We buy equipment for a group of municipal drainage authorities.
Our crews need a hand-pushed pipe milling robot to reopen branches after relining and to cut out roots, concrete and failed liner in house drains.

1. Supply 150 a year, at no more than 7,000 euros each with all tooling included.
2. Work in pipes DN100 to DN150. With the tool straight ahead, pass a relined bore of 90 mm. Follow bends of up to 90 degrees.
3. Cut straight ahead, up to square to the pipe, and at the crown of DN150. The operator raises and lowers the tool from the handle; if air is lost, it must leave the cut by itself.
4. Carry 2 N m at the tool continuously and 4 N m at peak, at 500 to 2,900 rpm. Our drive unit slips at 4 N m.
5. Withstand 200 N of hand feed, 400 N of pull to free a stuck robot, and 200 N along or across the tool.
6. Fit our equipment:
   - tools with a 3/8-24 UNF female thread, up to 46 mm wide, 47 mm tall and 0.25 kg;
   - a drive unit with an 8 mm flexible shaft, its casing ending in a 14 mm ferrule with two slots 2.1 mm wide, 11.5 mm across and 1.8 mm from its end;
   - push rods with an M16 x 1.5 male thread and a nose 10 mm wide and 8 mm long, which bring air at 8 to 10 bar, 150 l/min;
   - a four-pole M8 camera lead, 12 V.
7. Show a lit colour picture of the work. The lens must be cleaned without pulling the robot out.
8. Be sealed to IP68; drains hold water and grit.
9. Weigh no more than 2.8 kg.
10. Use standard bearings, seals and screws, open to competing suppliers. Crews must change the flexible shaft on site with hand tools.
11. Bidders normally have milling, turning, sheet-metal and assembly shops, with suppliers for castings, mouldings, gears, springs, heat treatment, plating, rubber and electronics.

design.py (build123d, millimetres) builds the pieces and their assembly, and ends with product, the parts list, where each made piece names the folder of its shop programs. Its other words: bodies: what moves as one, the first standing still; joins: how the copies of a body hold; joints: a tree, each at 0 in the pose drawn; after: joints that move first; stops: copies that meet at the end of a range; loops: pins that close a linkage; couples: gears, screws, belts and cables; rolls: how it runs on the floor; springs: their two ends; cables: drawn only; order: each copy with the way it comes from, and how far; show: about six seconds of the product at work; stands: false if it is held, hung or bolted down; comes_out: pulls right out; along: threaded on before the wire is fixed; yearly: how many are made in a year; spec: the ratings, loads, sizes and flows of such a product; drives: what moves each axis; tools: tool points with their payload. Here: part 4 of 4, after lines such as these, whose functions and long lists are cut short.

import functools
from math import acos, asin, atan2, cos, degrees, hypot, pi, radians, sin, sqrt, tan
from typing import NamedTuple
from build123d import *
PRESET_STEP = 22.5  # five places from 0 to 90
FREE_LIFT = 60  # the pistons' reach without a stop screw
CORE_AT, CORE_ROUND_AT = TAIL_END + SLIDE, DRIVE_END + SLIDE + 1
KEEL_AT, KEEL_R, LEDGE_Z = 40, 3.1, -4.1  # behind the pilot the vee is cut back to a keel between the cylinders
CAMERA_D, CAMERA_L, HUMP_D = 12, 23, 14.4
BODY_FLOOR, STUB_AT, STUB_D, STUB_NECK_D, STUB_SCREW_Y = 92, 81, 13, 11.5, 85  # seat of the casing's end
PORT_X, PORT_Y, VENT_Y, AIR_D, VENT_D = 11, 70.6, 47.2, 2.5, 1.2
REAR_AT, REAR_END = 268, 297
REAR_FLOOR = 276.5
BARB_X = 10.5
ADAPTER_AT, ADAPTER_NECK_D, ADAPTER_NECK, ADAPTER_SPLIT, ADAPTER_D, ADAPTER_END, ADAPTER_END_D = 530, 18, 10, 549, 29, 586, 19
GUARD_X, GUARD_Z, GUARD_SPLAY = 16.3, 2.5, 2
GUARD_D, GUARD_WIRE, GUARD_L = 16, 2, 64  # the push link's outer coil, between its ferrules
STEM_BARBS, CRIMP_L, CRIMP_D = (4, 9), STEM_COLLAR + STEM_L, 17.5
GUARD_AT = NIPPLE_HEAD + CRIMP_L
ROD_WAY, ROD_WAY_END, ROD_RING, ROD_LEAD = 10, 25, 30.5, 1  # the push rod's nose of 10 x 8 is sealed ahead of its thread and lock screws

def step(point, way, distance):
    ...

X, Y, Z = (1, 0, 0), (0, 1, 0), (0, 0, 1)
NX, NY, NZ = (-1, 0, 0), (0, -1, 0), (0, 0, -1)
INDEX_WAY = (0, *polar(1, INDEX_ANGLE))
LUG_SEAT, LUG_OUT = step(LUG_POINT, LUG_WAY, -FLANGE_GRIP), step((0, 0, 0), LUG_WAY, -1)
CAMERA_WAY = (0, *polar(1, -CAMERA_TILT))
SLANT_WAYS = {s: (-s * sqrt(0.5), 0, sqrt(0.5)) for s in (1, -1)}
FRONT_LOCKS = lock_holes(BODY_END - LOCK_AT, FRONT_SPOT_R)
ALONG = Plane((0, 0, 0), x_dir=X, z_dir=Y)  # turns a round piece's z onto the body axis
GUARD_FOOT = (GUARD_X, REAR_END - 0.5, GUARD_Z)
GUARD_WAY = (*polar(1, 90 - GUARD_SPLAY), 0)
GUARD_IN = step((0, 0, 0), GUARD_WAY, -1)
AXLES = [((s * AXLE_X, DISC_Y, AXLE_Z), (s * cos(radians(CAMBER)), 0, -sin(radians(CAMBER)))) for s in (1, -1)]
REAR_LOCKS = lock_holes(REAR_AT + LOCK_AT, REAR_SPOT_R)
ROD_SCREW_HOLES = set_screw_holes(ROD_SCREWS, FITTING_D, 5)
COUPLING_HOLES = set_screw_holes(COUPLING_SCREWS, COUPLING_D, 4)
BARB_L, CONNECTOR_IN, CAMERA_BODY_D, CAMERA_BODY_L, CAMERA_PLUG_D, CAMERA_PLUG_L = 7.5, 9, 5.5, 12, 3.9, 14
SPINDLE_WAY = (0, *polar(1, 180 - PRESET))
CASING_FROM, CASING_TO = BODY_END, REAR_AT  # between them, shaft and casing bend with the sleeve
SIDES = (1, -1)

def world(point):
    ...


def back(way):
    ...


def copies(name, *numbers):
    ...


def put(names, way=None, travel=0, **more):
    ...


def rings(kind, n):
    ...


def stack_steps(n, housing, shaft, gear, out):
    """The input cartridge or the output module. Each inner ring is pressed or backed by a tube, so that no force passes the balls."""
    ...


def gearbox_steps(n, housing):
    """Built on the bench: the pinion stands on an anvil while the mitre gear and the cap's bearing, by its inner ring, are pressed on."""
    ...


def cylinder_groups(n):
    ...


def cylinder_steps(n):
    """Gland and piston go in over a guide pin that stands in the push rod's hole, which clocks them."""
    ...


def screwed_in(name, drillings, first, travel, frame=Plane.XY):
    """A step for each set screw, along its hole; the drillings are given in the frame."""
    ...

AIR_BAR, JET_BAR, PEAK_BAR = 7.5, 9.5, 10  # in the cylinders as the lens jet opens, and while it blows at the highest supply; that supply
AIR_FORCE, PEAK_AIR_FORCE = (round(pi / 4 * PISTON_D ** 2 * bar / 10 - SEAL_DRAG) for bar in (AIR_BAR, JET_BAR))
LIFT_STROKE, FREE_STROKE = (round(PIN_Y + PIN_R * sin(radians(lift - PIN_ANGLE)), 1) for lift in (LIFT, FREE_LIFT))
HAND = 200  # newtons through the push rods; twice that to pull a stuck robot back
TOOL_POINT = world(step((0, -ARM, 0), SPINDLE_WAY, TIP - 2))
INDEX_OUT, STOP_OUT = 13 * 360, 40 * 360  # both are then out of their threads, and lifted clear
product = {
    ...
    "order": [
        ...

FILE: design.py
        {"group": "output", "steps": [
            *stack_steps(2, "Output housing-1", "Spindle-1", 4, SPINDLE_WAY), put("Output O-ring-1", back(SPINDLE_WAY), 20)]},
        *gearbox_steps(1, "Knuckle-1"),
        *gearbox_steps(2, "Head-1"),
        {"group": "near", "steps": [put("Near cheek-1"), put([*copies("Near bush", 1, 2), "Thrust pin-1"], NX, 15), put("Grease plug-1", X, 9)]},
        {"group": "far", "steps": [put("Far cheek-1"), put("Thrust pin-2", X, 15)]},
        *[{"group": f"idler {n}", "steps": [put(f"Idler-{n}"), put(rings("Idler", n), NX, 8)]} for n in (1, 2)],
        {"group": "camera core", "steps": [
            put("LED board-1"), *[put(names, CAMERA_WAY, CAMERA_L) for names in ("Camera-1", copies("Thermal pad", 1, 2), "Camera insert-1", "Camera plug-1")]]},
        {"group": "camera", "steps": [put("Camera case-1"), *[put(name, CAMERA_WAY, CAMERA_L + 3) for name in ("Window-1", "Window ring-1", "@camera core")], put("Camera O-ring-1", CAMERA_WAY, 13)]},
        {"group": "camera module", "steps": [put("Camera module-1"), put("Relief valve-1", NY, 12), put("Jet O-ring-1", NY, 3), put("Gallery plug-1", NX, 10), put(["Barb-1", "Barb ring-1"], Y, 18)]},
        *cylinder_groups(1), *cylinder_groups(2),
        {"group": "piston module", "steps": [put("Piston module-1"), *cylinder_steps(1), *cylinder_steps(2), put(copies("Port O-ring", 1, 2, 3, 4), Z, 10)]},
        {"group": "sleeve", "steps": [
            put("Sleeve-1"), *[put(f"{name}-{n}", way, 16) for n, way in enumerate((NY, Y), 1) for name in ("Collar", "Hose spigot", "Spigot O-ring")]]},
        {"group": "guard", "steps": [
            put("Push link-1"), put("Air hose-1", GUARD_WAY, GUARD_L + 2 * CRIMP_L), put("Nipple ferrule-1", GUARD_IN, CRIMP_L), put("Guard nipple-1", GUARD_IN, 22),
            put("Rod ferrule-1", GUARD_WAY, CRIMP_L), put("Rod coupling-1", GUARD_WAY, 22), put("Nipple O-ring-1", GUARD_IN, 4), put("Rod O-ring-1", GUARD_WAY, 30),
            *screwed_in("Rod set screw, thread lock", ROD_SCREW_HOLES, 1, 6, Plane((0, 0, 0), Z, GUARD_WAY))]},
        {"group": "rear", "steps": [
            put("Rear module-1"), put("Check valve-1", Y, 12), put("Guide tube rear-1", NY, 16), put(["Barb-2", "Barb ring-2"], NY, 14), put("Camera connector-1", Y, 12),
            put("@guard", GUARD_WAY, 14), put("Nipple screw, thread lock-1", NZ, 24)]},
        {"group": "coupling", "steps": [
            put("Shaft coupling-1"), put(rings("Tail", 1), NY, 8), put("Shaft circlip-1", NY, 3), put("Flexible shaft leader-1", NY, 23),
            *screwed_in("Shaft set screw, thread lock", COUPLING_HOLES, 1, 6, ALONG)]},
        {"group": "leader", "steps": [
            put("Leader casing-1"), put("Casing ferrule-1", NY, 40), put("Ferrule O-ring-1", NY, 20), put("Adapter housing-1", Y, 15), put("Adapter O-ring-1", Y, 8),
            put("@coupling", Y, ADAPTER_END - CASING_TO), put("Adapter sleeve-1", Y, 30)]},
        {"group": "adapter cap", "steps": [put("Adapter cap-1"), put("Mouth O-ring-1", Y, 4)]},
        *[{"group": f"disc {n}", "steps": [put(f"Disc-{n}"), put(f"Disc sleeve-{n}", way, 18), put(f"Disc washer-{n}", back(way), 2)]} for n, (_, way) in enumerate(AXLES, 1)],
        put("Centre block-1"), put(["Cheek dowel-1", "Blind dowel-1"], X, 8), put([*copies("Far bush", 1, 2), *copies("Idler axle", 1, 2), "Case O-ring-1"], NX, 8),
        put("@gearbox 1", X, 50), put("@gearbox 2", X, 50), put("@near", X, 16), put(copies("Cheek screw, thread lock", 1, 2, 3), X, 26),
        *[put(f"@idler {n}", NX, 11) for n in (1, 2)], put("@far", NX, 16), put(copies("Case screw, thread lock", *range(1, 7)), NX, 18),
        put("@output", SPINDLE_WAY, 20), put(copies("Output screw, thread lock", 1, 2, 3, 4), SPINDLE_WAY, 20), put("Index screw-1", INDEX_WAY, 20), put("Stop screw-1", Z, 11),
        put("@input", Y, 28), put("@camera module", Y, 48),
        *[put(f"Flange screw, thread lock-{n}", path=[[0, 14, 0], [s * 12, 0, 0]]) for n, s in enumerate(SIDES, 1)], put("Flange screw, thread lock-3", LUG_OUT, 50),
        put("@piston module", NZ, 35), put(copies("Saddle screw, thread lock", 1, 2), NZ, 20),
        *[put(f"Slant screw, thread lock-{n}", back(way), 20) for n, way in enumerate(SLANT_WAYS.values(), 1)],
        # The sleeve goes over the guide tube and both lines, which lie straight beside it and stand out 50 or more. The air tube is clamped on Barb-2; then the rear module,
        # on a rod of 14 that centres the guide tube, is given two turns as it is plugged on. The casing goes in through that tube, and never meets the lines
        put("Guide tube front-1", Y, 18), put("@sleeve", Y, 10), *screwed_in("Spigot screw, thread lock", FRONT_LOCKS, 1, 12), put("@rear", Y, 16), *screwed_in("Spigot screw, thread lock", REAR_LOCKS, 3, 14),
        put("@camera", back(CAMERA_WAY), CAMERA_L + CAMERA_PLUG_L), put("Camera set screw, thread lock-1", X, 12),
        put("Flexible shaft end-1", Y, REAR_END - CORE_AT), put("Casing end-1", Y, REAR_END - STUB_AT), put("@leader", Y, 32),
        put([*copies("Casing set screw, thread lock", 1, 2), "Stub set screw, thread lock-1"], NZ, 20), put("Casing key-1", NZ, 18), put("@adapter cap", Y, 38),
        *[s for n, (_, way) in enumerate(AXLES, 1) for s in (put(f"@disc {n}", way, 6), put(f"Disc screw, thread lock-{n}", way, 25))],
    ],
    "show": [
        {"move": {"index": INDEX_OUT}, "seconds": 0.5}, {"move": {"preset": PRESET_STEP}, "seconds": 0.5}, {"move": {"index": 0}, "seconds": 0.5},
        {"light": True, "move": {"roll": 80, "flex": 30}, "seconds": 1}, {"move": {"roll": 160, "flex": 0}, "seconds": 1},
        {"move": {"drive": 1500, "piston 1": LIFT_STROKE}, "seconds": 1.5, "steady": True},
        {"move": {"drive": 2500, "piston 1": 0}, "seconds": 1, "steady": True}],
    "stands": False,
    "spec": {
        "grams": 2450, "volts": 12, "watts": 1, "ip": 68,  # volts and watts are the camera's
        "mates": [["Spindle-1", "3/8-24"], ["Rod coupling-1", "M16x1.5"]],
        "work": [{"drive": "drive", "by": "motor", "out": "spindle", "travel": 360, "newtons": 2000, "rated": 4000},
                 {"drive": "piston 1", "by": "fluid", "out": "lift", "travel": FREE_LIFT, "newtons": 4500, "rated": 2 * AIR_FORCE}],
        "loads": [{"joint": "drive", "newton_metres": 4}, {"in": "Piston module-1", "bar": PEAK_BAR},
                  *[{"on": "Spindle-1", "newtons": HAND, "way": list(way), "at": TOOL_POINT} for way in (Y, NY, X)],
                  {"on": "Rod coupling-1", "newtons": 2 * HAND, "way": list(GUARD_WAY)}, {"on": "Rod coupling-1", "newtons": HAND, "way": list(GUARD_IN)},
                  {"on": "Disc-1", "newtons": HAND, "way": list(Z)}],
        "flows": [{"of": "air", "bar": PEAK_BAR, "in": world(step(GUARD_FOOT, GUARD_WAY, GUARD_AT + GUARD_L + ROD_RING - 1)), "out": world((BARB_X, REAR_FLOOR - BARB_L + 1, GUARD_Z)), "bore": 1.5},
                  *[{"of": "air", "bar": PEAK_BAR, "in": world((PORT_X, BODY_FLOOR + BARB_L - 1, 0)), "out": world((s * PORT_X, PORT_Y, LEDGE_Z - 3)), "bore": 1.5} for s in SIDES]]},
}
